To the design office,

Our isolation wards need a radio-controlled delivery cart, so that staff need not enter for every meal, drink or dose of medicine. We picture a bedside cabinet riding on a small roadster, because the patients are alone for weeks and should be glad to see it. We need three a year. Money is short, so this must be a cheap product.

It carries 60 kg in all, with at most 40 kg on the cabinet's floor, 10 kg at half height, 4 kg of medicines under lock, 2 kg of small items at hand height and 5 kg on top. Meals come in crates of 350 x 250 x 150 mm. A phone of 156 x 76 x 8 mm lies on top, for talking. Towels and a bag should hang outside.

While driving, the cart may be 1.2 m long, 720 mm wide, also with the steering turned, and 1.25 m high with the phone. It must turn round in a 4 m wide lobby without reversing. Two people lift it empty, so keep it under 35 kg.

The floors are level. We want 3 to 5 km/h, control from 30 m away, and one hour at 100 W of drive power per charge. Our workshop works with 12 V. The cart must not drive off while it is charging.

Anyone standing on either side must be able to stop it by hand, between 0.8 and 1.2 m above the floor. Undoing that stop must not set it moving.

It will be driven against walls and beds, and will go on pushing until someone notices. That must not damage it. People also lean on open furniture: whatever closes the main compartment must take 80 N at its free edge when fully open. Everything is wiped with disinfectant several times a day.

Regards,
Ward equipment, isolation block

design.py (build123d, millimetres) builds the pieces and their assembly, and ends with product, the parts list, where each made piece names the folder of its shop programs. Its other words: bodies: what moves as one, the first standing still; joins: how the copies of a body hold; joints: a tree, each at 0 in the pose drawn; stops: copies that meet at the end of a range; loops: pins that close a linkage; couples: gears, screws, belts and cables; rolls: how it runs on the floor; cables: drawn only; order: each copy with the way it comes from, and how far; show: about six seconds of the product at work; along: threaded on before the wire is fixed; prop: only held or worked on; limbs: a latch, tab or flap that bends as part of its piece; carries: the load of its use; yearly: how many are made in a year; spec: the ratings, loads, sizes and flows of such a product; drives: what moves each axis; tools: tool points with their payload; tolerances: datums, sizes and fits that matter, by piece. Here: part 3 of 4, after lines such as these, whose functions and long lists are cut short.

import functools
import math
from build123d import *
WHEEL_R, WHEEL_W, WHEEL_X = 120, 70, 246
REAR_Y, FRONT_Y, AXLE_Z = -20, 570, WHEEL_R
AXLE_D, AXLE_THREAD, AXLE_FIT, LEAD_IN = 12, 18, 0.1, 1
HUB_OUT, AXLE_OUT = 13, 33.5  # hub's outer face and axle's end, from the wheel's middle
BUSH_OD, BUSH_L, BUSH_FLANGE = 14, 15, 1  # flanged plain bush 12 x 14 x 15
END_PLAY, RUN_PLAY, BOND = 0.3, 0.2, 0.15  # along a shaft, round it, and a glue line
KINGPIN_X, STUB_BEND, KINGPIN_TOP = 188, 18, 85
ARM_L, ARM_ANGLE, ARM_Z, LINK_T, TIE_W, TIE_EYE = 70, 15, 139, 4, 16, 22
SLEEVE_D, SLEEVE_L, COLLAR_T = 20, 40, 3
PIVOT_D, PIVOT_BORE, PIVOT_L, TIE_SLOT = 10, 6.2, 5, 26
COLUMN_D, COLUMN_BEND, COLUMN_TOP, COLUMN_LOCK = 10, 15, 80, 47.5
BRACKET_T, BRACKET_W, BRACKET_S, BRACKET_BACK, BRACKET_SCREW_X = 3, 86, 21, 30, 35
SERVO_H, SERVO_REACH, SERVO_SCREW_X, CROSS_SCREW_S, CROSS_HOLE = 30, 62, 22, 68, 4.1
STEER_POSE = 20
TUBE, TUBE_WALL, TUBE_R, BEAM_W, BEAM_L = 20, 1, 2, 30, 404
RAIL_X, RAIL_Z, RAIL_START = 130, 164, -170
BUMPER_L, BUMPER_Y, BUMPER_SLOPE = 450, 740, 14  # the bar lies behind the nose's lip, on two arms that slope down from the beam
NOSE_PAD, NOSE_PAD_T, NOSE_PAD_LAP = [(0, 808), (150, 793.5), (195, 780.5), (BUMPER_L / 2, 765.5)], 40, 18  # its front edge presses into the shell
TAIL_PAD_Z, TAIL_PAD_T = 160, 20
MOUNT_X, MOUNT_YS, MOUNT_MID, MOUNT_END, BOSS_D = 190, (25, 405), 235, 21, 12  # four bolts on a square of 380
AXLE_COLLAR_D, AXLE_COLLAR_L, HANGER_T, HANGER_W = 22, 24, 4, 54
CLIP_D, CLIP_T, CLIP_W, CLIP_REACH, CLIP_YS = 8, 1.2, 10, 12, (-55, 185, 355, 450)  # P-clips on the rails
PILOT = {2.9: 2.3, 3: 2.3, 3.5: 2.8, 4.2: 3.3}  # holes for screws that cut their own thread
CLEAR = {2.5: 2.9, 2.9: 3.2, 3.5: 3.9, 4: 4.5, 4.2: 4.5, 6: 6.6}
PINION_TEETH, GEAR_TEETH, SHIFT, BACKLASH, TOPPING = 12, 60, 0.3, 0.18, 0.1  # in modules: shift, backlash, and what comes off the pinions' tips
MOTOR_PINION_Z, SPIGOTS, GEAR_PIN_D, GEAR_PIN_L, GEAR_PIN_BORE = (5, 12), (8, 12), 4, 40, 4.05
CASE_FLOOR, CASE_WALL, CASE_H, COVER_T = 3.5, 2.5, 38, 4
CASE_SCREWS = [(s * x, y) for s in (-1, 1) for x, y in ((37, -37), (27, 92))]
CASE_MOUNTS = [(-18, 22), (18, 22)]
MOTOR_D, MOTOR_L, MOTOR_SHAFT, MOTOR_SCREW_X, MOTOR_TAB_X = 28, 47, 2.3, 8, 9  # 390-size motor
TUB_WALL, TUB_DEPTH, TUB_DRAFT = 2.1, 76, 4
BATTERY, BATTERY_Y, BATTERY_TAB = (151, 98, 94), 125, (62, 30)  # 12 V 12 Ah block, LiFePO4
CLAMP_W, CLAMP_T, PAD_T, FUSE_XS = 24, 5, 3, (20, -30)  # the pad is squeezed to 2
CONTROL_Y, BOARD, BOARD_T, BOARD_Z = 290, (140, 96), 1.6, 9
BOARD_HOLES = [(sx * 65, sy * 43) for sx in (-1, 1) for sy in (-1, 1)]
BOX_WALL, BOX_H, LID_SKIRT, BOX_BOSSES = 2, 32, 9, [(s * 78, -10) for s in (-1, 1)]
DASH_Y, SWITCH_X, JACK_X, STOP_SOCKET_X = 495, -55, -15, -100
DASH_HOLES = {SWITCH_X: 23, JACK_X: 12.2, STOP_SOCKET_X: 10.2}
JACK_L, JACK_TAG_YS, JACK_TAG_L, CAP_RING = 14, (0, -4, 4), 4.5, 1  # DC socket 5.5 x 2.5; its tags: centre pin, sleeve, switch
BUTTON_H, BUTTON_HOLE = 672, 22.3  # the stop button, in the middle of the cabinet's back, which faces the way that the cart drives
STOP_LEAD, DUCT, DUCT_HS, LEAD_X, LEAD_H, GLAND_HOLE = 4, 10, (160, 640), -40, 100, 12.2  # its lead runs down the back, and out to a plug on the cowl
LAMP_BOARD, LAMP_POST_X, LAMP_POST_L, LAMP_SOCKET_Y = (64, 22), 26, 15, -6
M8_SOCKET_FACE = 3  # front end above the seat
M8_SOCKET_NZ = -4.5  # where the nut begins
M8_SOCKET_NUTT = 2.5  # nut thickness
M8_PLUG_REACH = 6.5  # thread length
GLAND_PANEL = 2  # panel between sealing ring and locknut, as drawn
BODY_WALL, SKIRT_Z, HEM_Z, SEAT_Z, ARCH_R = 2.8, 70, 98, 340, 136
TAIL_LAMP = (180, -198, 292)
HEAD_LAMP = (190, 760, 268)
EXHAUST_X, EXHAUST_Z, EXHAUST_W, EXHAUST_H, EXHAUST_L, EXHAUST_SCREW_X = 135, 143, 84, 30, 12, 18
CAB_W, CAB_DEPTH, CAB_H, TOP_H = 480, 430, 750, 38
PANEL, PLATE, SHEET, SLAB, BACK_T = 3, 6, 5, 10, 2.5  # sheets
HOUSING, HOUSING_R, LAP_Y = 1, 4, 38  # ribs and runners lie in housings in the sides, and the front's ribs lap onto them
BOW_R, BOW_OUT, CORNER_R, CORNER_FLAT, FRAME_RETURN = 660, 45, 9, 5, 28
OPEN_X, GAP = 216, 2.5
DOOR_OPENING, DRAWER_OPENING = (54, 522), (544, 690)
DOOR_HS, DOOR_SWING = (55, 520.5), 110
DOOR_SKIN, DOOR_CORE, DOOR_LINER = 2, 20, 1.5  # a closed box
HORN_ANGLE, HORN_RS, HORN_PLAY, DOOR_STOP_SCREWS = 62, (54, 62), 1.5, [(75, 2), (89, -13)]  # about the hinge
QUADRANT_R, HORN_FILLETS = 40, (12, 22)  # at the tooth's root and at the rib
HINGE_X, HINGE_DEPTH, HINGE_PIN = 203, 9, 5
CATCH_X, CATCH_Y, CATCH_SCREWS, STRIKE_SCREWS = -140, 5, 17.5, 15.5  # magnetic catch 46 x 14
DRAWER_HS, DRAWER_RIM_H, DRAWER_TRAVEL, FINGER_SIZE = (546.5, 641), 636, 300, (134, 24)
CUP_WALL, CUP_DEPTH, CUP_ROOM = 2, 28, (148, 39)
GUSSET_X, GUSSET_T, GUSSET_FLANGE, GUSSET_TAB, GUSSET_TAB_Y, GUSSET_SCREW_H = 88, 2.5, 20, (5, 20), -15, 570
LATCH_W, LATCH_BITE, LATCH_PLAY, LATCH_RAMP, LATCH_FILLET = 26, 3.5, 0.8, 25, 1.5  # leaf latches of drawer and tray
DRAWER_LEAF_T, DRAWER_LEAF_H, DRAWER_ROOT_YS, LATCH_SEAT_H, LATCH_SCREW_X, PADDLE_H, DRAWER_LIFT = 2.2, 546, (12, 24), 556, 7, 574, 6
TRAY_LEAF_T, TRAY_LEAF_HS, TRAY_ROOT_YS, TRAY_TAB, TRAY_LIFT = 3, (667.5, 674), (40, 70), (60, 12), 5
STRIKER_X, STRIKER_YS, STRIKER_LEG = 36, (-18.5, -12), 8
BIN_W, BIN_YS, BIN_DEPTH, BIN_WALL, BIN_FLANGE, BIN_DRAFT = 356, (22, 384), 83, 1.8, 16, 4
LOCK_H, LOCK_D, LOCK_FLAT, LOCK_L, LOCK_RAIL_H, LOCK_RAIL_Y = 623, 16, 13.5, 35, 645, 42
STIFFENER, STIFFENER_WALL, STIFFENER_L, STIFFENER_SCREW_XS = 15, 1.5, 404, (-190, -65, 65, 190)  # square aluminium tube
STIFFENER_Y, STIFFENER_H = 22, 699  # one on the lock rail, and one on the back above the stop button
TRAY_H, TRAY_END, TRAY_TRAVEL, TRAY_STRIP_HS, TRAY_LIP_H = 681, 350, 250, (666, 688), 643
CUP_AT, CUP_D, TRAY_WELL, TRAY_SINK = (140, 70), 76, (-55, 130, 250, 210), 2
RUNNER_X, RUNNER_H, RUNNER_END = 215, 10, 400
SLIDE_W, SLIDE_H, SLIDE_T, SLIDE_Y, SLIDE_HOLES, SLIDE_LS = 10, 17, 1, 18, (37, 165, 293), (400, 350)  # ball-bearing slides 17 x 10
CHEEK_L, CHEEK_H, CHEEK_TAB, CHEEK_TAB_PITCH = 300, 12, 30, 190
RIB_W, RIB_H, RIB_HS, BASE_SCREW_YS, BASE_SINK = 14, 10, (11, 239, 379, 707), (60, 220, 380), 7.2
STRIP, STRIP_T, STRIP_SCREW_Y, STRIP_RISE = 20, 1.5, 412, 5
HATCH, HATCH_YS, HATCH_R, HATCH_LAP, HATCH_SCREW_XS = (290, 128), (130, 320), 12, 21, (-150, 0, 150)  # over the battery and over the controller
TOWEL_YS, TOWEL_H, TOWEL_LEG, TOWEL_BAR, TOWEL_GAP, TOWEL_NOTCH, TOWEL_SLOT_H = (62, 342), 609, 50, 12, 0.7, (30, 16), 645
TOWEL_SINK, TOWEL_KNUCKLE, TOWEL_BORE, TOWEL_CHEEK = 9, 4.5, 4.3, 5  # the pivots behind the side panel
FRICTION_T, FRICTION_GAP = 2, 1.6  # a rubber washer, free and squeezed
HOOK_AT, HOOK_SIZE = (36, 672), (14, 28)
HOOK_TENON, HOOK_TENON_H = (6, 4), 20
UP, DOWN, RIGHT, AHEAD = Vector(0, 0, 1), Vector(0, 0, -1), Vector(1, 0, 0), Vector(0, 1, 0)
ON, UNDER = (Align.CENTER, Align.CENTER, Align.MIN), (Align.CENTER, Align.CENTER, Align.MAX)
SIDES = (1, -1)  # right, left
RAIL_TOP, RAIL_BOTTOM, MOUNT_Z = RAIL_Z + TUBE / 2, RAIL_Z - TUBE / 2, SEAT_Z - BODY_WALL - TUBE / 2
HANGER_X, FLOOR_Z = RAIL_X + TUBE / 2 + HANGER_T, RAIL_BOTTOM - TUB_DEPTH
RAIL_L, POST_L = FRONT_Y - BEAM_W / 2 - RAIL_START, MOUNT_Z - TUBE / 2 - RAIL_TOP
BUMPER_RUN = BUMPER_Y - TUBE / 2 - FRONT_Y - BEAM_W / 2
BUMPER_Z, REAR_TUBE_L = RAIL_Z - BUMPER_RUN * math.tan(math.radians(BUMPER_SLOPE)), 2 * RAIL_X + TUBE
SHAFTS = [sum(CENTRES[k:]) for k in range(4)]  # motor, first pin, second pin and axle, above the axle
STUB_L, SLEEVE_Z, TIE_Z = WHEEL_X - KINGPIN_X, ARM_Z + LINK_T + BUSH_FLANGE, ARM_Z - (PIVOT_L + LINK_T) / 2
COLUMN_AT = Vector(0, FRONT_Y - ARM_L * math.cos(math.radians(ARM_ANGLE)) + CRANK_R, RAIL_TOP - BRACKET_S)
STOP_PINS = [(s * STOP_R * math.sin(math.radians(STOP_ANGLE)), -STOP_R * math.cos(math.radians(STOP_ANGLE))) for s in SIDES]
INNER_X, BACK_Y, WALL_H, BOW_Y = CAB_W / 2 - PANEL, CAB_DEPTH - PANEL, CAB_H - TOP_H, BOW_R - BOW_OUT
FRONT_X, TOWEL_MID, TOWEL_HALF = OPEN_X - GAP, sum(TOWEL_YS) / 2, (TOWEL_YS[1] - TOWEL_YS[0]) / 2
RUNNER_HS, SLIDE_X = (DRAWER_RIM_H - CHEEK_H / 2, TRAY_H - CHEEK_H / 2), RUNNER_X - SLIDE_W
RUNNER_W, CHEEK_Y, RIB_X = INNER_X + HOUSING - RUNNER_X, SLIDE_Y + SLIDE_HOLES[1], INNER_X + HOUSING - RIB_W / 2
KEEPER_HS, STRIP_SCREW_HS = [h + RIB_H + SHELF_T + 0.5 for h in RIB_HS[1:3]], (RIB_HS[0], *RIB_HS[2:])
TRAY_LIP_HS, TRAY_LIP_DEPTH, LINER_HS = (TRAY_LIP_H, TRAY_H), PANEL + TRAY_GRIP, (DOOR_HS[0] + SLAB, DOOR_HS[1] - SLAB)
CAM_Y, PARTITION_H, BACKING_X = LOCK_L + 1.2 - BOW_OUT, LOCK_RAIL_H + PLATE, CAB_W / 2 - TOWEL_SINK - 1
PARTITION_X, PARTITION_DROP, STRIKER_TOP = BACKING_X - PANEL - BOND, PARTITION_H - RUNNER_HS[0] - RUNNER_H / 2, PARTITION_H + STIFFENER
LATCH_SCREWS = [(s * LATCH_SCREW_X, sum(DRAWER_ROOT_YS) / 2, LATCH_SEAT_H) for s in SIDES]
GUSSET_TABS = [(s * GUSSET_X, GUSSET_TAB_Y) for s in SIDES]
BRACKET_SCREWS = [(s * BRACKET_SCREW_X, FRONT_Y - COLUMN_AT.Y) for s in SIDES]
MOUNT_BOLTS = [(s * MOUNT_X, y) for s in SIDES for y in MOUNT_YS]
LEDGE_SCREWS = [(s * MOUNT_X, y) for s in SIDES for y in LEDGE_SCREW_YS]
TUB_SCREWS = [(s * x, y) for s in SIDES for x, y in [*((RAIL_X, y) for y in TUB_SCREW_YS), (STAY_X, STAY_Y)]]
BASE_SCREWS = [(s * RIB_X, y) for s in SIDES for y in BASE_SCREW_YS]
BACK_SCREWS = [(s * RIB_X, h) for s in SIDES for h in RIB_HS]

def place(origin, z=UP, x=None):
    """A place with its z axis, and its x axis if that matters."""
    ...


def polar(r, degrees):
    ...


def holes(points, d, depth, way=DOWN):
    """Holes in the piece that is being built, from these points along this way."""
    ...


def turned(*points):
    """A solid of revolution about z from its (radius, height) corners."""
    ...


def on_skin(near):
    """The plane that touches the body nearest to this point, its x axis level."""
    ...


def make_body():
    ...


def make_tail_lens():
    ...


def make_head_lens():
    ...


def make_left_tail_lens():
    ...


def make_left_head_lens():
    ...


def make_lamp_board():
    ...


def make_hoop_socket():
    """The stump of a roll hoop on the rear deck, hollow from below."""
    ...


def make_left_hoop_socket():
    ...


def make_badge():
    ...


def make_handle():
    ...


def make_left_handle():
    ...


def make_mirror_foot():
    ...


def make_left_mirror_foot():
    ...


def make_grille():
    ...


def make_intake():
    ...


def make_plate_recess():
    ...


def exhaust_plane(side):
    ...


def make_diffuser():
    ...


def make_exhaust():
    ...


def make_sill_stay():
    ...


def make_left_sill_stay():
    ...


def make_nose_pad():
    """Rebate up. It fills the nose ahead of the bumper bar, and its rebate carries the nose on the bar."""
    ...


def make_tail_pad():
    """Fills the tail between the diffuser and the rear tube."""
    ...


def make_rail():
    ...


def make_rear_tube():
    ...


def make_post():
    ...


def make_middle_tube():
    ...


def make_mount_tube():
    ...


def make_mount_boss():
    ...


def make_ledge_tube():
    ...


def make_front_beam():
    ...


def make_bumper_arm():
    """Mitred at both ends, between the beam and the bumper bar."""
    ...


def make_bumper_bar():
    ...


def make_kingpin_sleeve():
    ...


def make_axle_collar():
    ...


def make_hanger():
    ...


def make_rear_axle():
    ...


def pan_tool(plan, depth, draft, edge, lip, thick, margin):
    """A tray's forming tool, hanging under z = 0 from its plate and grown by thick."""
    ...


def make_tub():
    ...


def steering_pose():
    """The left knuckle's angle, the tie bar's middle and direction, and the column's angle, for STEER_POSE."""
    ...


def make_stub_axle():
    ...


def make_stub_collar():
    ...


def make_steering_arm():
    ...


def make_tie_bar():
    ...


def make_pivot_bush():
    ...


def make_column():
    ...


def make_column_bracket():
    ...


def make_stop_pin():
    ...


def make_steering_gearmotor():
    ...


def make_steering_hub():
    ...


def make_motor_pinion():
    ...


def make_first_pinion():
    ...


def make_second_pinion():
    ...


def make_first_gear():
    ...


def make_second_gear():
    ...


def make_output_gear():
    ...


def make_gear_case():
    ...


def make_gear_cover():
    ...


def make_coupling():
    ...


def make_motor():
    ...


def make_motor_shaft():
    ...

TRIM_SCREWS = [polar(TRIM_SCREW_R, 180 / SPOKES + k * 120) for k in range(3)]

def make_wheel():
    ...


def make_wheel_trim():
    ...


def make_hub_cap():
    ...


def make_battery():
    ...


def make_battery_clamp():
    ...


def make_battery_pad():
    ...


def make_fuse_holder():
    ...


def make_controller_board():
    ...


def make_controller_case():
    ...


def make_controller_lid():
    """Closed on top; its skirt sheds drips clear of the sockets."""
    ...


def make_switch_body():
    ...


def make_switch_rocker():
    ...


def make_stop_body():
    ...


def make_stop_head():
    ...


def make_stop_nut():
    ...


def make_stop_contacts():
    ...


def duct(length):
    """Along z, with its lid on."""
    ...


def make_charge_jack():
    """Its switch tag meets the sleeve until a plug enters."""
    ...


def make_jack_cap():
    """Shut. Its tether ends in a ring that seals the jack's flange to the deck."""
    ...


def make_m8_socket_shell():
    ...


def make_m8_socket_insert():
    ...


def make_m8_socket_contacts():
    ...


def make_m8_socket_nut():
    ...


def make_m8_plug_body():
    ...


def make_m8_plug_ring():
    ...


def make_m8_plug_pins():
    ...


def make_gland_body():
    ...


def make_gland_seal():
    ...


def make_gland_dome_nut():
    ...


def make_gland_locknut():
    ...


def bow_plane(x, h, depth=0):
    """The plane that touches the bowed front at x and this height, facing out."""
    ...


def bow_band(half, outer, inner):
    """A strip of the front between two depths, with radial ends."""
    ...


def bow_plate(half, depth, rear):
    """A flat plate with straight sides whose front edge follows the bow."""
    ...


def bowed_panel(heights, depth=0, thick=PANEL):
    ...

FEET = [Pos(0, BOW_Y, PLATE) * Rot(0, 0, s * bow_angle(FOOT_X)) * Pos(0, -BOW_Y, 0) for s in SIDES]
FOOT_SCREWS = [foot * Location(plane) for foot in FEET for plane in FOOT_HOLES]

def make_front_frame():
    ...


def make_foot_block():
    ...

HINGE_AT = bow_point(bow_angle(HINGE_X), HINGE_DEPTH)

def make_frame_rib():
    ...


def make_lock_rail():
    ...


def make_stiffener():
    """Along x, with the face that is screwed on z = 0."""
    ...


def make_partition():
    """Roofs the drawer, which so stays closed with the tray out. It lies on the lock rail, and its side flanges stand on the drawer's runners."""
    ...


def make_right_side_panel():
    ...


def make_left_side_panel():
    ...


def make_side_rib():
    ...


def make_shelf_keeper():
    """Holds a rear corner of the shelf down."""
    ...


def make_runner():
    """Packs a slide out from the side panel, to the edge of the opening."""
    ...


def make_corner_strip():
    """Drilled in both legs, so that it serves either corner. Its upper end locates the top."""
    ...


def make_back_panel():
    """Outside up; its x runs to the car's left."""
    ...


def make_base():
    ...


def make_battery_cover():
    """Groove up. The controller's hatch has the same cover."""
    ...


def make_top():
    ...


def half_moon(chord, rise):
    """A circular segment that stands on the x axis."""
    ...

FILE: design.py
def make_top_door_rib():
    """With a pad for the strike plate, and a quadrant round the hinge whose tooth meets the door stop."""
    wall = INNER_X - HORN_PLAY - HINGE_AT.X
    with BuildSketch() as horn:
        Circle(HORN_RS[1])
        Rectangle(2 * HORN_RS[1], 2 * HORN_RS[1], rotation=HORN_ANGLE, align=(Align.CENTER, Align.MIN), mode=Mode.SUBTRACT)
        Circle(QUADRANT_R)
        Polygon((0, 0), (wall, wall / 2), (wall, HORN_RS[1]), (-HORN_RS[1], HORN_RS[1]), (-HORN_RS[1], -10), align=None, mode=Mode.INTERSECT)
    with BuildPart() as rib:
        with BuildSketch() as outline:
            add(bow_band(FRONT_X, DOOR_SKIN, DOOR_SKIN + DOOR_CORE + DOOR_LINER))
            with Locations((CATCH_X, CATCH_Y)):
                Rectangle(48, 19, align=(Align.CENTER, Align.MAX))
            with Locations(HINGE_AT):
                add(horn.sketch)
            fillet(outline.vertices().sort_by_distance(HINGE_AT - RIGHT * QUADRANT_R)[0], HORN_FILLETS[1])
        extrude(amount=SLAB)
        fillet(rib.edges().filter_by(Axis.Z).sort_by_distance(HINGE_AT + polar(QUADRANT_R, HORN_ANGLE))[0], HORN_FILLETS[0])
        holes([HINGE_AT], HINGE_PIN, SLAB, UP)
        holes([(CATCH_X + s * STRIKE_SCREWS, CATCH_Y, SLAB / 2) for s in SIDES], PILOT[3], 12, -AHEAD)
    return rib.part


def make_door_stop():
    """About the hinge; the tooth meets the face that lies on the x axis, and the far edge keeps clear of the shut door."""
    nose, back, end = HORN_RS[0], HORN_RS[1] + 2 * HORN_PLAY + 1, HORN_RS[1] + 34
    with BuildPart() as stop:
        with BuildSketch() as outline:
            Polygon((nose, 0), (back, 0), (back, -22), (end, -22), (end, 19), (nose, 6), align=None)
            fillet(outline.vertices().sort_by_distance((back, 0, 0))[0], back - HORN_RS[1])
            fillet(outline.vertices().filter_by(lambda v: v.X == nose), 1)
        extrude(amount=SLAB)
        holes(DOOR_STOP_SCREWS, PILOT[3.5], SLAB, UP)
    return stop.part


def make_door_stile():
    with BuildPart() as stile:
        Box(PLATE, LINER_HS[1] - LINER_HS[0], DOOR_CORE, align=UNDER)
    return stile.part


def slide_plate(end):
    """The drawer's rim or the tray, notched for the tabs of its two cheeks."""
    with BuildSketch() as plate:
        add(bow_plate(SLIDE_X, PANEL, end))
        with Locations((0, CHEEK_Y)):
            with GridLocations(2 * SLIDE_X, CHEEK_TAB_PITCH, 2, 2):
                Rectangle(2 * SLAB, CHEEK_TAB + 2 * RUN_PLAY, mode=Mode.SUBTRACT)
    return plate.sketch


def make_slide_cheek():
    """Stands on edge under the drawer's rim or the tray, and carries a slide's inner rail."""
    with BuildPart() as cheek:
        with BuildSketch():
            Rectangle(CHEEK_L, CHEEK_H)
            with Locations(*[(s * CHEEK_TAB_PITCH / 2, CHEEK_H / 2) for s in SIDES]):
                Rectangle(CHEEK_TAB, 2 * SHEET)
        extrude(amount=SLAB)
        holes([(y - SLIDE_HOLES[1], 0) for y in SLIDE_HOLES], PILOT[2.9], SLAB, UP)
    return cheek.part


def slide_rail(half, start, end):
    """A rail of a ball-bearing slide along y, from the upper half of its section; x = 0 lies on the runner."""
    with BuildPart() as rail:
        with BuildSketch(Plane.XZ.offset(-start)):
            Polygon(*half, *[(x, -z) for x, z in half[::-1]], align=None)
        extrude(amount=start - end)
        holes([(0, y, 0) for y in SLIDE_HOLES], CLEAR[2.9], SLIDE_W, -RIGHT)
    return rail.part


def outer_rail(length):
    t, h, w = SLIDE_T, SLIDE_H / 2, SLIDE_W - 1.5
    with BuildPart() as rail:
        add(slide_rail([(0, h), (-w, h), (-w, h - 2.5), (t - w, h - 2.5), (t - w, h - t), (-t, h - t)], 0, length))
        with Locations((0, length)):
            Box(w, t, SLIDE_H, align=(Align.MAX, Align.MAX, Align.CENTER))  # end stop
    return rail.part


def inner_rail(length):
    t, h, w = SLIDE_T, SLIDE_H / 2 - 3, SLIDE_W
    race, lip = SLIDE_H / 2 - t - 0.05, w - 1.5 - t - 0.05
    return slide_rail([(-w, h), (-lip, h), (-lip, race), (2 - lip, race), (2 - lip, h - t), (t - w, h - t)], 0, length - t)


def make_drawer_front():
    with BuildPart() as front:
        add(bowed_panel(DRAWER_HS))
        with BuildSketch(bow_plane(0, DRAWER_HS[0])):
            add(half_moon(*FINGER_SIZE))
        extrude(amount=10, both=True, mode=Mode.SUBTRACT)
        with BuildSketch(bow_plane(0, LOCK_H)):
            Circle(LOCK_D / 2 + 0.1)
            Rectangle(LOCK_D + 1, LOCK_FLAT + 0.2, mode=Mode.INTERSECT)
        extrude(amount=10, both=True, mode=Mode.SUBTRACT)
    return front.part


def bin_front(h):
    """The inside of the bin's front wall at this height."""
    return BIN_YS[0] + (DRAWER_RIM_H - h) * math.tan(math.radians(BIN_DRAFT))


GUSSET_SCREWS = [place((s * GUSSET_X, bin_front(GUSSET_SCREW_H), GUSSET_SCREW_H), (0, *polar(1, BIN_DRAFT)), RIGHT) for s in SIDES]


def make_finger_cup():
    """The fingers pull on its own lip, behind the drawer's front; two gussets, tenoned into the rim and screwed to the bin, take the pull."""
    plane, low, top = bow_plane(0, DRAWER_HS[0]), DRAWER_HS[0], DRAWER_RIM_H - BOND
    back = CUP_DEPTH - BOW_OUT
    wall = lambda h: bin_front(h) - BIN_WALL
    foot, head, rear = DRAWER_RIM_H - BIN_DEPTH + 10, DRAWER_RIM_H - 10, BIN_YS[0] - BIN_FLANGE - 1
    with BuildPart() as lip:
        with BuildSketch(Plane.XY.offset(low)):
            add(bow_band(GUSSET_X + GUSSET_FLANGE / 2, 0, PANEL + BOND + CUP_WALL))
        extrude(amount=top - low)
        with BuildSketch(plane):
            add(half_moon(FINGER_SIZE[0] + 1, FINGER_SIZE[1] + 0.5))
            with Locations((0, top - low)):
                RectangleRounded(2 * GUSSET_X - GUSSET_FLANGE, 2 * (top - low - CUP_ROOM[1] - 10), 20)  # clear of the lock
        extrude(amount=-CUP_DEPTH, mode=Mode.SUBTRACT)
    with BuildPart() as cup:
        with BuildSketch(plane):
            add(half_moon(CUP_ROOM[0] + 4 * CUP_WALL, CUP_ROOM[1] + CUP_WALL))
        extrude(amount=-CUP_DEPTH)
        with BuildSketch(plane):
            add(half_moon(*CUP_ROOM))
        extrude(amount=CUP_WALL - CUP_DEPTH, mode=Mode.SUBTRACT)
        add(lip.part)
        # Gussets, with flanges on the bin and under the rim
        ribs = [Plane.YZ.offset(s * GUSSET_X) for s in SIDES]
        with BuildSketch(*ribs):
            Polygon((-BOW_OUT, low), (0, low), (wall(foot), LATCH_SEAT_H), (wall(foot) - BOND, foot), (wall(head) - BOND, head), (rear, top - 4), (rear, top), (-BOW_OUT, top), align=None)
        extrude(amount=GUSSET_T / 2, both=True)
        with BuildSketch(*ribs):
            Polygon(*[(wall(h) - BOND - t, h) for h, t in ((foot, CUP_WALL), (foot, 0), (head, 0), (head, CUP_WALL))], align=None)
            Polygon((-BOW_OUT, top - CUP_WALL), (rear, top - CUP_WALL), (rear, top), (-BOW_OUT, top), align=None)
        extrude(amount=GUSSET_FLANGE / 2, both=True)
        with Locations(*[(*p, top) for p in GUSSET_TABS]):
            Box(*GUSSET_TAB, SHEET, align=ON)
        with Locations(*[at * Pos(0, 0, -BIN_WALL - BOND) for at in GUSSET_SCREWS]):
            Cylinder(3.75, 11, align=UNDER)
            Hole(PILOT[2.9] / 2, 9)
        # The latch's seat between them, on two webs
        with Locations((0, back, LATCH_SEAT_H)):
            Box(2 * GUSSET_X, DRAWER_ROOT_YS[1] - back, CUP_WALL, align=(Align.CENTER, Align.MIN, Align.MIN))
        with BuildSketch(*[Plane.YZ.offset(s * (LATCH_W / 2 + 3)) for s in SIDES]):
            Polygon((back, LATCH_SEAT_H + 1), (DRAWER_ROOT_YS[1], LATCH_SEAT_H + 1), (DRAWER_ROOT_YS[1], LATCH_SEAT_H + 6), (back, low + CUP_ROOM[1]), align=None)
        extrude(amount=CUP_WALL / 2, both=True)
        with Locations((0, back - CUP_WALL - 1, low)):
            Box(LATCH_W + 2, 10, PADDLE_H + 8 - low, align=(Align.CENTER, Align.MIN, Align.MIN), mode=Mode.SUBTRACT)
        holes(LATCH_SCREWS, CLEAR[2.9], CUP_WALL, UP)
        with BuildSketch():
            add(bow_band(OPEN_X, -15, PANEL + BOND))
        extrude(amount=WALL_H, mode=Mode.SUBTRACT)
    return cup.part


def latch_hook(face, over, under):
    """A hook's corners under a leaf: it stands behind a face at y, bites under the height over, and has a ramp at its back."""
    y, low = face + LATCH_PLAY, over - LATCH_BITE
    return [(y, under), (y, low), (y + 2, low), (y + 2 + (under - low) / math.tan(math.radians(LATCH_RAMP)), under)]


def make_drawer_latch():
    """A leaf whose hook drops behind the frame's bar; the fingers in the cup lift it by its paddle."""
    (root, end), low, top, riser = DRAWER_ROOT_YS, DRAWER_LEAF_H, DRAWER_LEAF_H + DRAWER_LEAF_T, CUP_DEPTH - CUP_WALL - BOW_OUT
    nose, tip = 0.5 - BOW_OUT, PANEL + CUP_WALL + 2 - BOW_OUT
    with BuildPart() as latch:
        with BuildSketch(Plane.YZ) as section:
            Polygon((nose, low), *latch_hook(PANEL - BOW_OUT, DRAWER_OPENING[0], low), (end, low), (end, LATCH_SEAT_H), (root, LATCH_SEAT_H), (root, top), (riser + 3.5, top),
                    (riser + 3.5, PADDLE_H + 3), (tip, PADDLE_H + 3), (tip, PADDLE_H), (riser, PADDLE_H), (riser, top + 1), (nose, top + 1), align=None)
            fillet(section.vertices().filter_by(lambda v: v.X >= riser and abs(v.Y - top) < 1.01), LATCH_FILLET)
        extrude(amount=LATCH_W / 2, both=True)
        holes(LATCH_SCREWS, PILOT[2.9], LATCH_SEAT_H - low)
    return latch.part


def bin_plan():
    with BuildSketch() as plan:
        with Locations((0, sum(BIN_YS) / 2)):
            RectangleRounded(BIN_W, BIN_YS[1] - BIN_YS[0], 24)
    return plan.sketch


def bin_tool(thick, margin=50):
    return pan_tool(bin_plan(), BIN_DEPTH, BIN_DRAFT, 10, 5, thick, margin)


def make_drawer_bin():
    with BuildPart() as part:
        add(bin_tool(BIN_WALL, BIN_FLANGE))
        add(bin_tool(0), mode=Mode.SUBTRACT)
        with Locations(*[Pos(0, 0, -DRAWER_RIM_H) * at for at in GUSSET_SCREWS]):
            Hole(CLEAR[2.9] / 2, 2 * BIN_WALL)
    return part.part


def make_drawer_rim():
    with BuildPart() as rim:
        with BuildSketch():
            add(slide_plate(BIN_YS[1] + BIN_FLANGE))
            add(bin_plan(), mode=Mode.SUBTRACT)
            with Locations((11, CAM_Y)):
                RectangleRounded(40, 4.5, 1, mode=Mode.SUBTRACT)  # for the lock's cam
            with Locations(*GUSSET_TABS):
                Rectangle(*(size + 3 * RUN_PLAY for size in GUSSET_TAB), mode=Mode.SUBTRACT)
        extrude(amount=SHEET)
    return rim.part

def tray_wells():
    with BuildSketch() as wells:
        with Locations(CUP_AT):
            Circle(CUP_D / 2)
        with Locations(TRAY_WELL[:2]):
            RectangleRounded(*TRAY_WELL[2:], 20)
    return wells.sketch


def make_tray():
    with BuildPart() as tray:
        with BuildSketch():
            add(slide_plate(TRAY_END))
        extrude(amount=SHEET)
        with BuildSketch(Plane.XY.offset(SHEET)):
            add(tray_wells())
        extrude(amount=-TRAY_SINK, mode=Mode.SUBTRACT)
    return tray.part


def make_tray_strip():
    return bowed_panel(TRAY_STRIP_HS)


def lip_notch():
    """The way for the tray's latch, about the lip's middle."""
    with BuildSketch() as notch:
        with Locations((0, TRAY_H)):
            RectangleRounded(LATCH_W + 2, 2 * (TRAY_H - STRIKER_TOP + 2), 2)
    return notch.sketch


def make_tray_lip():
    with BuildPart() as lip:
        add(bowed_panel(TRAY_LIP_HS, TRAY_LIP_DEPTH))
        with BuildSketch(bow_plane(0, 0, TRAY_LIP_DEPTH)):
            add(lip_notch())
        extrude(amount=10, both=True, mode=Mode.SUBTRACT)
    return lip.part


def make_tray_latch():
    """A leaf under the tray whose hook drops behind the striker; the fingers in the groove lift it by its tab."""
    (root, end), (low, high), t, tip = TRAY_ROOT_YS, TRAY_LEAF_HS, TRAY_LEAF_T, 2 * PANEL - BOW_OUT
    hook = latch_hook(STRIKER_YS[1], STRIKER_TOP, low)
    with BuildPart() as latch:
        with BuildSketch(Plane.YZ) as section:
            Polygon((tip, low), *hook, (root, high), (end, high), (end, TRAY_H - BOND), (root, TRAY_H - BOND), (root, high + t), (hook[-1][0], low + t), (tip, low + t), align=None)
            fillet(section.vertices().sort_by_distance((root, high + t, 0))[0], LATCH_FILLET)
        extrude(amount=LATCH_W / 2, both=True)
        with BuildSketch(Plane.XY.offset(low)):
            with Locations((0, tip)):
                RectangleRounded(*TRAY_TAB, 3, align=(Align.CENTER, Align.MIN))
        extrude(amount=t)
    return latch.part


def make_tray_striker():
    """Stands on the lock rail, astride the cam's slot, with its legs against the stiffener."""
    (front, face), rear = STRIKER_YS, STIFFENER_Y - STIFFENER / 2 - BOND
    with BuildPart() as striker:
        with BuildSketch():
            with Locations((0, front)):
                Rectangle(2 * STRIKER_X, rear - front, align=(Align.CENTER, Align.MIN))
            with Locations((0, face)):
                RectangleRounded(2 * (STRIKER_X - STRIKER_LEG), 2 * STRIKER_X, 1, align=(Align.CENTER, Align.MIN), mode=Mode.SUBTRACT)
        extrude(amount=STIFFENER - BOND)
        chamfer(striker.edges().filter_by(Axis.X).group_by(Axis.Y)[0].sort_by(Axis.Z)[-1], 2)
    return striker.part


def make_towel_rail():
    """Folded up, about the middle of its pivots; x stands out from the side panel."""
    back, r = TOWEL_SINK - PANEL + HOUSING, TOWEL_KNUCKLE  # the legs lie on the drawer's runner, and so stand 3 proud of the panel
    with BuildPart() as rail:
        with BuildSketch(*[Plane.XZ.offset(s * TOWEL_HALF) for s in SIDES]) as leg:
            Polygon((0, -r), (TOWEL_BAR, -r), (TOWEL_BAR, TOWEL_LEG - 2), (back, TOWEL_LEG - 2), (back, back + r), (0, r), align=None)
            fillet(leg.vertices().group_by(Axis.Y)[0].sort_by(Axis.X)[-1], 3)
            Circle(r)
            Circle(TOWEL_BORE / 2, mode=Mode.SUBTRACT)
        extrude(amount=TOWEL_BAR / 2, both=True)
        with BuildSketch(Plane.XZ):
            with Locations((TOWEL_BAR / 2, TOWEL_LEG - TOWEL_BAR / 2)):
                RectangleRounded(TOWEL_BAR, TOWEL_BAR, 2)
        extrude(amount=TOWEL_HALF + TOWEL_BAR / 2, both=True)
    return rail.part


def make_towel_fork():
    """Lies behind the side panel, under the drawer's runner; its screw draws the cheeks onto the leg and the rubber washer."""
    face, top, wall = TOWEL_SINK - PANEL, RUNNER_HS[0] - RUNNER_H / 2 - TOWEL_H, 2.5
    depth, height, width = face + TOWEL_KNUCKLE + 1, top + TOWEL_BAR + 1.5, TOWEL_BAR + FRICTION_GAP
    with BuildPart() as fork:
        with Locations((face, 0, top)):
            Box(depth + wall, width + 2 * TOWEL_CHEEK, height + wall, align=(Align.MAX, Align.CENTER, Align.MAX))
        fillet(fork.edges().filter_by(Axis.Y).group_by(Axis.X)[0], 2)
        with Locations((face, 0, top - wall)):
            Box(depth, width, height - wall, align=(Align.MAX, Align.CENTER, Align.MAX), mode=Mode.SUBTRACT)
        holes([(0, -width, 0)], TOWEL_BORE, 2 * width, AHEAD)
    return fork.part


def make_towel_backing():
    with BuildPart() as strip:
        Box(2 * (TOWEL_HALF + TOWEL_BAR), RUNNER_HS[1] - RUNNER_HS[0] - RUNNER_H, PANEL, align=ON)
    return strip.part


def make_bag_hook():
    """x stands out from the side panel."""
    width, height = HOOK_SIZE
    with BuildPart() as hook:
        with BuildSketch(Plane.XZ) as section:
            Polygon((0, 0), (4, 0), (11, 6), (11, 16), (7, 16), (7, 10), (4, 10), (4, height), (0, height), align=None)
            fillet(section.vertices().filter_by(lambda v: v.X > 1), 1.2)
        extrude(amount=width / 2, both=True)
        with Locations((0, 0, HOOK_TENON_H)):
            Box(PANEL, *HOOK_TENON, align=(Align.MAX, Align.CENTER, Align.CENTER))
    return hook.part


def make_lock_barrel():
    with BuildPart() as barrel:
        Cylinder(LOCK_D / 2, LOCK_L, align=UNDER)
        Box(LOCK_D, LOCK_FLAT, LOCK_L, align=UNDER, mode=Mode.INTERSECT)
        Cylinder(9.5, 2, align=ON)
        chamfer(barrel.edges().group_by(Axis.Z)[-1], 0.8)
        holes([(0, 0, 2)], 11.1, LOCK_L + 2)
        holes([(0, 0, 2)], 13.1, 1.6)
    return barrel.part


def make_lock_plug():
    with BuildPart() as plug:
        with Locations((0, 0, 2)):
            for d, length in ((13, 1.5), (11, LOCK_L + 2.2), (5, LOCK_L + 7.7)):
                Cylinder(d / 2, length, align=UNDER)
            Box(2.3, 6.8, 16, align=UNDER, mode=Mode.SUBTRACT)
    return plug.part


def make_lock_cam():
    with BuildPart() as cam:
        with BuildSketch(Plane.XY.offset(-LOCK_L - 0.2)):
            with Locations((11.75, 0)):
                RectangleRounded(36.5, 13, 3)
        extrude(amount=-2)
        with BuildSketch(Plane.XY.offset(-LOCK_L - 2.2)):
            RegularPolygon(3.5, 6, major_radius=False)
        extrude(amount=-3.5)
        holes([(0, 0, -LOCK_L)], 5, 6)  # M5
    return cam.part


def make_catch():
    with BuildPart() as catch:
        with Locations((0, 7.4)):
            Box(46, 13.2, 3, align=ON)
            Box(24, 13.2, 13, align=ON)
        with Locations((0, 0.4, 6.5)):
            Box(20, 0.8, 9)
        with BuildSketch():
            with Locations(*[(s * CATCH_SCREWS, 7.4) for s in SIDES]):
                SlotOverall(6, 3.5, rotation=90)  # sets where the door shuts
        extrude(amount=3, mode=Mode.SUBTRACT)
    return catch.part


def make_strike():
    with BuildPart() as strike:
        with BuildSketch():
            RectangleRounded(40, 12, 2)
        extrude(amount=1.2)
        with Locations(*[(s * STRIKE_SCREWS, 0, 1.2) for s in SIDES]):
            CounterSinkHole(1.7, 2.7, counter_sink_angle=90)
    return strike.part


# ================================================================ standard parts
def cross_recess(top, d):
    with Locations((0, 0, top)):
        for turn in (0, 90):
            Box(0.9 * d, 0.2 * d, 0.35 * d, rotation=(0, 0, turn), align=UNDER, mode=Mode.SUBTRACT)


def pan_screw(d, length, tapping=True):
    head, high = (0.95 * d, 0.83 * d) if tapping else (d, 0.8 * d)
    tip = ((0.1 * d, -length), (d / 2, 0.8 * d - length)) if tapping else ((0.38 * d, -length), (d / 2, 0.12 * d - length))
    with BuildPart() as screw:
        add(turned((0, -length), *tip, (d / 2, 0), (head, 0), (head, 0.55 * high), (0.65 * head, high), (0, high)))
        cross_recess(high, d)
    return screw.part


def countersunk_screw(d, length):
    with BuildPart() as screw:
        add(turned((0, -length), (0.15, -length), (d / 2, 1.2 * d - length), (d / 2, -d / 2), (d, 0), (0, 0)))
        cross_recess(0, d)
    return screw.part


def hex_nut(bore, flats, high, collar=0):
    with BuildPart() as nut:
        with BuildSketch():
            RegularPolygon(flats / 2, 6, major_radius=False)
        extrude(amount=high)
        if collar:
            with Locations((0, 0, high)):
                Cone(0.47 * flats, 0.4 * flats, collar, align=ON)
        if bore:
            Hole(bore / 2)
    return nut.part


def hex_bolt(d, length, flats, high):
    with BuildPart() as bolt:
        add(hex_nut(0, flats, high))
        add(turned((0, 0), (0, -length), (0.4 * d, -length), (d / 2, 0.1 * d - length), (d / 2, 0)))
    return bolt.part


def washer(bore, outside, thick):
    return turned((bore / 2, 0), (outside / 2, 0), (outside / 2, thick), (bore / 2, thick))


def dowel(d, length):
    return turned((0, 0), (0.4 * d, 0), (d / 2, 0.1 * d), (d / 2, length - 0.1 * d), (0.4 * d, length), (0, length))


def flanged_bush(bore, length):  # sold oversize for a reamed seat, and drawn as pressed in
    b = bore / 2
    return turned((b + 0.03, BUSH_FLANGE - length), (b + 0.6, BUSH_FLANGE - length), (b + 1, BUSH_FLANGE + 0.8 - length), (b + 1, 0), (b + 4, 0), (b + 4, BUSH_FLANGE), (b + 0.03, BUSH_FLANGE))


def set_screw(d, length):
    with BuildPart() as screw:
        add(turned((0, 0), (0, -length), (0.38 * d, -length), (d / 2, 0.12 * d - length), (d / 2, 0)))
        with BuildSketch():
            RegularPolygon(d / 4, 6, major_radius=False)
        extrude(amount=-0.4 * length, mode=Mode.SUBTRACT)
    return screw.part


def cap_screw(d, length):
    with BuildPart() as screw:
        add(turned((0, -length), (0.38 * d, -length), (d / 2, 0.12 * d - length), (d / 2, 0), (0.875 * d, 0), (0.875 * d, d), (0, d)))
        with BuildSketch(Plane.XY.offset(d)):
            RegularPolygon(0.375 * d, 6, major_radius=False)
        extrude(amount=-d / 2, mode=Mode.SUBTRACT)
    return screw.part


def tube_plug():
    """The tube's end lies on z = 0."""
    slices = [(0, 0, 3), (TUBE_WALL + 1.2, -11, 11), *((TUBE_WALL - 0.02, -2.4 * k, 0.9) for k in range(1, 5))]  # the ribs, as the tube folds them
    with BuildPart() as plug:
        for inset, z, height in slices:
            with BuildSketch(Plane.XY.offset(z)):
                RectangleRounded(TUBE - 2 * inset, TUBE - 2 * inset, max(3 - inset, 0.5))
            extrude(amount=height)
        fillet(plug.faces().sort_by(Axis.Z)[-1].edges(), 1.2)
        Box(TUBE - 2 * TUBE_WALL - 4.8, TUBE - 2 * TUBE_WALL - 4.8, 11, align=UNDER, mode=Mode.SUBTRACT)
    return plug.part


def p_clip():
    """Screwed shut; the wires run along y, and the screw stands at x = CLIP_REACH."""
    r, end = CLIP_D / 2 + CLIP_T, CLIP_REACH + CLIP_W / 2
    with BuildPart() as clip:
        with BuildSketch(Plane.XZ):
            Rectangle(end, 2 * CLIP_T, align=Align.MIN)
            with Locations((0, r)):
                Circle(r)
                Circle(CLIP_D / 2, mode=Mode.SUBTRACT)
        extrude(amount=CLIP_W / 2, both=True)
        fillet(clip.edges().filter_by(Axis.Z).group_by(Axis.X)[-1], 0.4 * CLIP_W)
        holes([(CLIP_REACH, 0)], 4.4, 2 * CLIP_T, UP)
    return clip.part


# ================================================================ places
LEFT_STEER, TIE_AT, TIE_ALONG, COLUMN_POSE = steering_pose()
CABINET = Pos(0, 0, SEAT_Z)
CONTROL = Pos(0, CONTROL_Y, FLOOR_Z)
CRANK = Pos(COLUMN_AT) * Rot(0, 0, COLUMN_POSE)
SERVO = Pos(COLUMN_AT + UP * (BRACKET_S + BRACKET_T))
TIE = place(TIE_AT + UP * TIE_Z, UP, TIE_ALONG)
GEARBOXES = [place((s * HANGER_X, REAR_Y, AXLE_Z), RIGHT * s, AHEAD * s) for s in SIDES]
KNUCKLES = [Pos(s * KINGPIN_X, FRONT_Y, AXLE_Z) * Rot(0, 0, turn) for s, turn in zip(SIDES, (STEER_POSE, LEFT_STEER + 180))]
ARMS = [knuckle * Pos(0, 0, ARM_Z - AXLE_Z) * Rot(0, 0, turn) for knuckle, turn in zip(KNUCKLES, (180 - ARM_ANGLE, ARM_ANGLE))]
PIVOTS = [arm * Pos(0, ARM_L, 0) for arm in ARMS]
WHEELS = [box * Pos(0, 0, WHEEL_X - HANGER_X) for box in GEARBOXES] + [knuckle * place((STUB_L, 0, 0), RIGHT, AHEAD) for knuckle in KNUCKLES]
SHAFT_PLACES = [[box * Pos(0, y, 0) for box in GEARBOXES] for y in SHAFTS]
MESH = Rot(0, 0, 180 / PINION_TEETH)  # turns a pinion's gap toward its wheel
FLIP = Rot(180, 0, 0)
LOCK = CABINET * Location(bow_plane(0, LOCK_H))
STRIKE = CABINET * place((CATCH_X, CATCH_Y, DOOR_HS[1] - SLAB / 2), AHEAD, RIGHT)
TOWELS = [CABINET * place((s * (CAB_W / 2 - TOWEL_SINK), TOWEL_MID, TOWEL_H), UP, RIGHT * s) for s in SIDES]
TOWEL_PIVOTS = [rail * place((0, s * (TOWEL_HALF + TOWEL_BAR / 2), 0), AHEAD * s, RIGHT) for rail in TOWELS for s in SIDES]  # on each leg's outer face
CLIPS = [place((s * (RAIL_X - CLIP_REACH), y, RAIL_TOP), UP, RIGHT * s) for s in SIDES for y in CLIP_YS]
PLUGGED = {"Rear tube-1": (REAR_TUBE_L / 2, RAIL_START - TUBE / 2, RAIL_Z), "Bumper bar-1": (BUMPER_L / 2, BUMPER_Y, BUMPER_Z),
           **{f"Mount tube-{n}": (MOUNT_X + MOUNT_END, y, MOUNT_Z) for n, y in enumerate(MOUNT_YS, 1)}}
TUBE_ENDS = [place((s * x, y, z), RIGHT * s, AHEAD) for x, y, z in PLUGGED.values() for s in SIDES]
BUMPER_ARMS = [place((s * RAIL_X, BUMPER_Y - (TUBE + BUMPER_RUN) / 2, (RAIL_Z + BUMPER_Z) / 2), RIGHT, (0, *polar(1, -BUMPER_SLOPE))) for s in SIDES]
FUSES = [Pos(x, BATTERY_Y, RAIL_TOP + CLAMP_T) for x in FUSE_XS]
SLIDES = [CABINET * place((s * RUNNER_X, SLIDE_Y, h), UP * s, RIGHT * s) for h in RUNNER_HS for s in SIDES]  # the drawer's two, then the tray's
COVERS = [CABINET * Pos(0, y, PLATE + SHEET) * FLIP for y in HATCH_YS]
STIFFENERS = [CABINET * Pos(0, STIFFENER_Y, PARTITION_H), CABINET * place((0, BACK_Y, STIFFENER_H), -AHEAD, RIGHT)]
BUTTON, GLAND = (CABINET * place((x, BACK_Y + BACK_T, h), AHEAD, UP) for x, h in ((0, BUTTON_H), (LEAD_X, LEAD_H)))
UPRIGHT_DUCT, DUCT_L = CABINET * Pos(LEAD_X, BACK_Y - DUCT / 2, DUCT_HS[0]), DUCT_HS[1] - DUCT_HS[0]
DASH = {x: Pos(x, DASH_Y, SEAT_Z) for x in DASH_HOLES}
JACK, PLUG = DASH[JACK_X] * Pos(0, 0, CAP_RING), DASH[STOP_SOCKET_X] * Pos(0, 0, M8_SOCKET_FACE - M8_PLUG_REACH)


def lamp_places(near):
    """The right and the left lamp board, each on the ends of its lens's posts."""
    plane = on_skin(near).offset(-LAMP_POST_L - BOARD_T)
    across = lambda v: Vector(-v.X, v.Y, v.Z)
    return [Location(plane), place(across(plane.origin), across(plane.z_dir), -across(plane.x_dir))]


LAMPS = lamp_places(TAIL_LAMP) + lamp_places(HEAD_LAMP)

if __name__ == "__main__":
    tube_along_y = Rot(0, 0, 90)
    screw_29, screw_35, screw_35_long, screw_42 = pan_screw(2.9, 9.5), pan_screw(3.5, 9.5), pan_screw(3.5, 13), pan_screw(4.2, 13)
    bush, washer_12, nut_12 = flanged_bush(AXLE_D, BUSH_L), washer(13, 24, 2.5), hex_nut(12, 18, 10.8, 3.6)
    washer_6, nut_6, nut_4 = washer(6.4, 18, 1.6), hex_nut(6, 10, 5.2, 1.8), hex_nut(4, 7, 3.2, 1.8)
    lamp_board, fuse_holder, cover = make_lamp_board(), make_fuse_holder(), make_battery_cover()

    def copies(piece, places):
        return [at * piece for at in places]

    assembly = Compound(children=[
        *copies(make_rail(), [Pos(s * RAIL_X, RAIL_START + RAIL_L / 2, RAIL_Z) * tube_along_y for s in SIDES]),  # Rail
        Pos(0, RAIL_START - TUBE / 2, RAIL_Z) * make_rear_tube(),  # Rear tube-1
        Pos(0, FRONT_Y, RAIL_Z) * make_front_beam(),  # Front beam-1
        *copies(make_bumper_arm(), BUMPER_ARMS),  # Bumper arm
        Pos(0, BUMPER_Y, BUMPER_Z) * make_bumper_bar(),  # Bumper bar-1
        *copies(make_post(), [place((s * RAIL_X, y, RAIL_TOP + POST_L / 2), RIGHT * s, UP) for s in SIDES for y in MOUNT_YS]),  # Post
        *copies(make_mount_tube(), [Pos(0, y, MOUNT_Z) for y in MOUNT_YS]),  # Mount tube
        *copies(make_mount_boss(), [Pos(*p, MOUNT_Z) for p in MOUNT_BOLTS] + [Pos(s * BRACKET_SCREW_X, FRONT_Y, RAIL_Z) for s in SIDES]),  # Mount boss
        *copies(make_ledge_tube(), [Pos(s * MOUNT_X, sum(MOUNT_YS) / 2, MOUNT_Z) * tube_along_y for s in SIDES]),  # Ledge tube
        Pos(0, MOUNT_MID, MOUNT_Z) * make_middle_tube(),  # Middle tube-1
        *copies(make_hanger(), [box * Pos(0, 0, -HANGER_T) for box in GEARBOXES]),  # Hanger
        *copies(make_axle_collar(), [box * Pos(0, 0, -HANGER_T) * Rot(0, 180, 0) for box in GEARBOXES]),  # Axle collar
        *copies(make_kingpin_sleeve(), [Pos(s * KINGPIN_X, FRONT_Y, SLEEVE_Z) for s in SIDES]),  # Kingpin sleeve
        SERVO * Pos(0, 0, -BRACKET_T) * make_column_bracket(),  # Column bracket-1
        *copies(make_stop_pin(), [SERVO * Pos(*p, -1) for p in STOP_PINS]),  # Stop pin
        *copies(hex_bolt(6, 12, 10, 4), [SERVO * Pos(*p) for p in BRACKET_SCREWS]),  # Bracket screw
        *copies(tube_plug(), TUBE_ENDS),  # Tube plug
        *copies(p_clip(), CLIPS),  # Cable clip
        *copies(screw_42, [clip * Pos(CLIP_REACH, 0, 2 * CLIP_T) for clip in CLIPS]),  # Clip screw
        Pos(0, 0, RAIL_BOTTOM) * make_tub(),  # Floor tub-1
        place((0, REAR_Y, AXLE_Z), RIGHT) * make_rear_axle(),  # Rear axle-1
        *copies(set_screw(5, 6), [place((s * (HANGER_X - HANGER_T - AXLE_COLLAR_L + 6), REAR_Y, AXLE_Z - AXLE_D / 2 - 6), DOWN) for s in SIDES]),  # Axle set screw
        *copies(screw_42, [Pos(*p, RAIL_BOTTOM - TUB_WALL) * FLIP for p in TUB_SCREWS]),  # Tub screw

        *copies(make_gear_case(), GEARBOXES),  # Gear case
        *copies(make_gear_cover(), GEARBOXES),  # Gear cover
        *copies(make_motor(), SHAFT_PLACES[0]),  # Drive motor
        *copies(make_motor_shaft(), SHAFT_PLACES[0]),  # Drive motor shaft
        *copies(make_motor_pinion(), [spot * MESH for spot in SHAFT_PLACES[0]]),  # Motor pinion
        *copies(make_first_gear(), SHAFT_PLACES[1]),  # First gear
        *copies(make_first_pinion(), [spot * MESH for spot in SHAFT_PLACES[1]]),  # First pinion
        *copies(make_second_gear(), SHAFT_PLACES[2]),  # Second gear
        *copies(make_second_pinion(), [spot * MESH for spot in SHAFT_PLACES[2]]),  # Second pinion
        *copies(make_output_gear(), GEARBOXES),  # Output gear
        *copies(make_coupling(), GEARBOXES),  # Wheel coupling
        *copies(dowel(GEAR_PIN_D, GEAR_PIN_L), [box * Pos(0, y, 1) for box in GEARBOXES for y in SHAFTS[1:3]]),  # Gear pin
        *copies(pan_screw(2.5, 6, False), [spot * Pos(s * MOTOR_SCREW_X, 0, CASE_FLOOR) for spot in SHAFT_PLACES[0] for s in SIDES]),  # Motor screw
        *copies(screw_35_long, [box * Pos(*p, CASE_H + COVER_T) for box in GEARBOXES for p in CASE_SCREWS]),  # Gear cover screw
        *copies(screw_42, [box * Pos(*p, -HANGER_T) * FLIP for box in GEARBOXES for p in CASE_MOUNTS]),  # Gearbox screw

        *copies(make_wheel(), WHEELS),  # Wheel
        *copies(make_wheel_trim(), WHEELS),  # Wheel trim
        *copies(make_hub_cap(), WHEELS),  # Hub cap
        *copies(bush, [wheel * end for wheel in WHEELS for end in (Pos(0, 0, HUB_OUT), Pos(0, 0, -WHEEL_W / 2) * FLIP)]),  # Wheel bush
        *copies(screw_35_long, [wheel * Pos(*p, HUB_OUT - 2.5) * FLIP for wheel in WHEELS for p in TRIM_SCREWS]),  # Trim screw
        *copies(washer_12, [wheel * Pos(0, 0, HUB_OUT + BUSH_FLANGE + END_PLAY) for wheel in WHEELS]),  # Wheel washer
        *copies(nut_12, [wheel * Pos(0, 0, HUB_OUT + BUSH_FLANGE + END_PLAY + 2.5) for wheel in WHEELS]),  # Wheel nut

        *copies(make_stub_axle(), KNUCKLES),  # Stub axle
        *copies(make_stub_collar(), [wheel * Pos(0, 0, -WHEEL_W / 2 - BUSH_FLANGE - COLLAR_T) for wheel in WHEELS[2:]]),  # Stub collar
        *copies(make_steering_arm(), ARMS),  # Steering arm
        *copies(bush, [Pos(s * KINGPIN_X, FRONT_Y, SLEEVE_Z) * end for s in SIDES for end in (Pos(0, 0, SLEEVE_L), FLIP)]),  # Kingpin bush
        *copies(washer_12, [Pos(s * KINGPIN_X, FRONT_Y, SLEEVE_Z + SLEEVE_L + BUSH_FLANGE + END_PLAY) for s in SIDES]),  # Kingpin washer
        *copies(nut_12, [Pos(s * KINGPIN_X, FRONT_Y, SLEEVE_Z + SLEEVE_L + BUSH_FLANGE + END_PLAY + 2.5) for s in SIDES]),  # Kingpin nut
        TIE * make_tie_bar(),  # Tie bar-1
        *copies(make_pivot_bush(), [pivot * FLIP for pivot in PIVOTS]),  # Pivot bush
        *copies(hex_bolt(6, 20, 10, 4), [pivot * Pos(0, 0, LINK_T) for pivot in PIVOTS]),  # Pivot bolt
        *copies(washer_6, [pivot * Pos(0, 0, -PIVOT_L - 1.6) for pivot in PIVOTS]),  # Pivot washer
        *copies(nut_6, [pivot * Pos(0, 0, -PIVOT_L - 1.6) * FLIP for pivot in PIVOTS]),  # Pivot nut
        CRANK * make_column(),  # Steering column-1
        SERVO * Pos(0, 0, -BRACKET_T) * FLIP * flanged_bush(COLUMN_D, 7),  # Column bush-1
        SERVO * make_steering_gearmotor(),  # Steering gearmotor-1
        SERVO * Rot(0, 0, COLUMN_POSE) * make_steering_hub(),  # Steering gearmotor output-1
        *copies(pan_screw(4, 12, False), [SERVO * Pos(s * SERVO_SCREW_X, 0, -BRACKET_T) * FLIP for s in SIDES]),  # Gearmotor screw
        CRANK * place((8, 0, CROSS_SCREW_S), RIGHT) * pan_screw(4, 25, False),  # Cross screw-1
        CRANK * place((-8, 0, CROSS_SCREW_S), -RIGHT) * nut_4,  # Cross nut-1

        Pos(0, BATTERY_Y, FLOOR_Z) * make_battery(),  # Battery-1
        Pos(0, BATTERY_Y, RAIL_TOP - PAD_T) * make_battery_pad(),  # Battery pad-1
        Pos(0, BATTERY_Y, RAIL_TOP) * make_battery_clamp(),  # Battery clamp-1
        *copies(screw_42, [Pos(s * RAIL_X, BATTERY_Y, RAIL_TOP + CLAMP_T) for s in SIDES]),  # Clamp screw
        FUSES[0] * fuse_holder,  # Fuse holder-1
        FUSES[1] * fuse_holder,  # Charge fuse holder-1
        *copies(pan_screw(4, 6, False), [fuse * Pos(0, 0, 2) for fuse in FUSES]),  # Fuse holder screw
        CONTROL * make_controller_case(),  # Controller case-1
        CONTROL * Pos(0, 0, BOARD_Z) * make_controller_board(),  # Controller board-1
        CONTROL * Pos(0, 0, BOX_H) * make_controller_lid(),  # Controller lid-1
        *copies(screw_29, [CONTROL * Pos(*p, BOARD_Z + BOARD_T) for p in BOARD_HOLES]),  # Board screw
        *copies(screw_35, [CONTROL * Pos(*p) * end for end in (Pos(0, 0, BOX_H + BOX_WALL), Pos(0, 0, -TUB_WALL) * FLIP) for p in BOX_BOSSES]),  # Controller screw

        make_body(),  # Body-1
        make_tail_lens(),  # Right tail lens-1
        make_left_tail_lens(),  # Left tail lens-1
        make_head_lens(),  # Right head lens-1
        make_left_head_lens(),  # Left head lens-1
        *copies(lamp_board, LAMPS[:2]),  # Tail lamp board
        *copies(lamp_board, LAMPS[2:]),  # Head lamp board
        *copies(screw_29, [lamp * Pos(s * LAMP_POST_X, 0, 0) * FLIP for lamp in LAMPS for s in SIDES]),  # Lamp screw
        make_hoop_socket(),  # Right hoop socket-1
        make_left_hoop_socket(),  # Left hoop socket-1
        make_handle(),  # Right door handle-1
        make_left_handle(),  # Left door handle-1
        make_mirror_foot(),  # Right mirror foot-1
        make_left_mirror_foot(),  # Left mirror foot-1
        make_sill_stay(),  # Right sill stay-1
        make_left_sill_stay(),  # Left sill stay-1
        Pos(0, 0, BUMPER_Z - TUBE / 2 + NOSE_PAD_T) * Rot(0, 180, 0) * make_nose_pad(),  # Nose pad-1
        Pos(0, 0, TAIL_PAD_Z) * make_tail_pad(),  # Tail pad-1
        make_badge(),  # Badge-1
        make_plate_recess(),  # Plate recess-1
        make_diffuser(),  # Diffuser-1
        *copies(make_exhaust(), [Location(exhaust_plane(s)) for s in SIDES]),  # Exhaust
        *copies(screw_29, [Location(exhaust_plane(s)) * Pos(k * EXHAUST_SCREW_X, 0, -3) * FLIP for s in SIDES for k in SIDES]),  # Exhaust screw
        make_grille(),  # Grille-1
        make_intake(),  # Intake-1
        DASH[SWITCH_X] * make_switch_body(),  # Main switch-1
        DASH[SWITCH_X] * make_switch_rocker(),  # Main switch rocker-1
        JACK * make_charge_jack(),  # Charge jack-1
        DASH[JACK_X] * make_jack_cap(),  # Jack cap-1
        DASH[JACK_X] * Pos(0, 0, -BODY_WALL) * FLIP * hex_nut(12, 14, 4.3),  # Jack nut-1
        DASH[STOP_SOCKET_X] * make_m8_socket_shell(),  # Stop socket-1
        DASH[STOP_SOCKET_X] * make_m8_socket_insert(),  # Stop socket insert-1
        DASH[STOP_SOCKET_X] * make_m8_socket_contacts(),  # Stop socket contacts-1
        DASH[STOP_SOCKET_X] * Pos(0, 0, -BODY_WALL - M8_SOCKET_NZ - M8_SOCKET_NUTT) * make_m8_socket_nut(),  # Stop socket nut-1
        PLUG * make_m8_plug_body(),  # Stop plug-1
        PLUG * make_m8_plug_ring(),  # Stop plug ring-1
        PLUG * make_m8_plug_pins(),  # Stop plug pins-1
        *copies(screw_42, [CABINET * Pos(*p) for p in LEDGE_SCREWS]),  # Body screw

        CABINET * make_base(),  # Cabinet base-1
        CABINET * make_front_frame(),  # Front frame-1
        *copies(make_foot_block(), [CABINET * foot for foot in FEET]),  # Foot block
        *copies(screw_35_long, [CABINET * at for at in FOOT_SCREWS]),  # Foot screw
        *copies(make_frame_rib(), [CABINET * Pos(0, 0, h) for h in (DOOR_OPENING[0] - PLATE, DOOR_OPENING[1])]),  # Frame rib
        CABINET * Pos(0, 0, LOCK_RAIL_H) * make_lock_rail(),  # Lock rail-1
        *copies(make_stiffener(), STIFFENERS),  # Stiffener
        *copies(pan_screw(2.9, 13), [STIFFENERS[0] * Pos(x, 0, -PLATE) * FLIP for x in STIFFENER_SCREW_XS]),  # Lock rail screw
        *copies(screw_29, [STIFFENERS[1] * Pos(x, 0, -BACK_T) * FLIP for x in STIFFENER_SCREW_XS]),  # Stiffener screw
        CABINET * Pos(0, 0, PARTITION_H + BOND) * make_tray_striker(),  # Tray striker-1
        CABINET * Pos(0, 0, PARTITION_H) * make_partition(),  # Partition-1

        CABINET * place((CAB_W / 2, 0, 0), -RIGHT, -AHEAD) * make_right_side_panel(),  # Right side panel-1
        CABINET * place((-CAB_W / 2, 0, 0), RIGHT, AHEAD) * make_left_side_panel(),  # Left side panel-1
        *copies(make_side_rib(), [CABINET * Pos(s * RIB_X, 0, h) for s in SIDES for h in RIB_HS]),  # Side rib
        *copies(make_shelf_keeper(), [CABINET * Pos(s * RIB_X, BACK_Y, h) for s in SIDES for h in KEEPER_HS]),  # Shelf keeper
        *copies(make_runner(), [CABINET * place((s * RUNNER_X, 0, h), UP * s, RIGHT * s) for s in SIDES for h in RUNNER_HS]),  # Runner
        *copies(outer_rail(SLIDE_LS[0]), SLIDES[:2]),  # Drawer slide
        *copies(inner_rail(SLIDE_LS[0]), SLIDES[:2]),  # Drawer slide inner
        *copies(outer_rail(SLIDE_LS[1]), SLIDES[2:]),  # Tray slide
        *copies(inner_rail(SLIDE_LS[1]), SLIDES[2:]),  # Tray slide inner
        *copies(screw_29, [slide * place((-SLIDE_T, y, 0), -RIGHT) for slide in SLIDES for y in SLIDE_HOLES]),  # Runner screw
        *copies(screw_29, [slide * place((SLIDE_T - SLIDE_W, y, 0), RIGHT) for slide in SLIDES for y in SLIDE_HOLES]),  # Cheek screw
        *copies(make_slide_cheek(), [CABINET * place((x, CHEEK_Y, h), RIGHT, AHEAD) for h in RUNNER_HS for x in (SLIDE_X - SLAB, -SLIDE_X)]),  # Slide cheek
        BUTTON * make_stop_body(),  # Stop button-1
        BUTTON * make_stop_head(),  # Stop button head-1
        BUTTON * Pos(0, 0, -BACK_T) * make_stop_nut(),  # Stop button nut-1
        BUTTON * make_stop_contacts(),  # Stop button contacts-1
        UPRIGHT_DUCT * duct(DUCT_L),  # Upright duct-1
        GLAND * make_gland_body(),  # Cable gland-1
        GLAND * make_gland_seal(),  # Gland seal-1
        GLAND * make_gland_dome_nut(),  # Gland dome nut-1
        GLAND * Pos(0, 0, GLAND_PANEL - BACK_T) * make_gland_locknut(),  # Gland nut-1
        *copies(countersunk_screw(3.5, 16), [CABINET * Pos(*p) * FLIP for p in BASE_SCREWS]),  # Base screw
        *copies(make_corner_strip(), [CABINET * Pos(s * (RIB_X - RIB_W / 2), BACK_Y) * Rot(0, 0, turn) for s, turn in zip(SIDES, (180, -90))]),  # Corner strip
        *copies(screw_35_long, [CABINET * place((s * (RIB_X - RIB_W / 2 - STRIP_T), STRIP_SCREW_Y, h), -RIGHT * s) for s in SIDES for h in STRIP_SCREW_HS]),  # Strip screw
        CABINET * place((0, BACK_Y, 0), AHEAD, -RIGHT) * make_back_panel(),  # Back panel-1
        *copies(screw_35_long, [CABINET * place((x, BACK_Y + BACK_T, h), AHEAD) for x, h in BACK_SCREWS]),  # Back screw
        CABINET * Pos(0, 0, WALL_H) * make_top(),  # Top-1
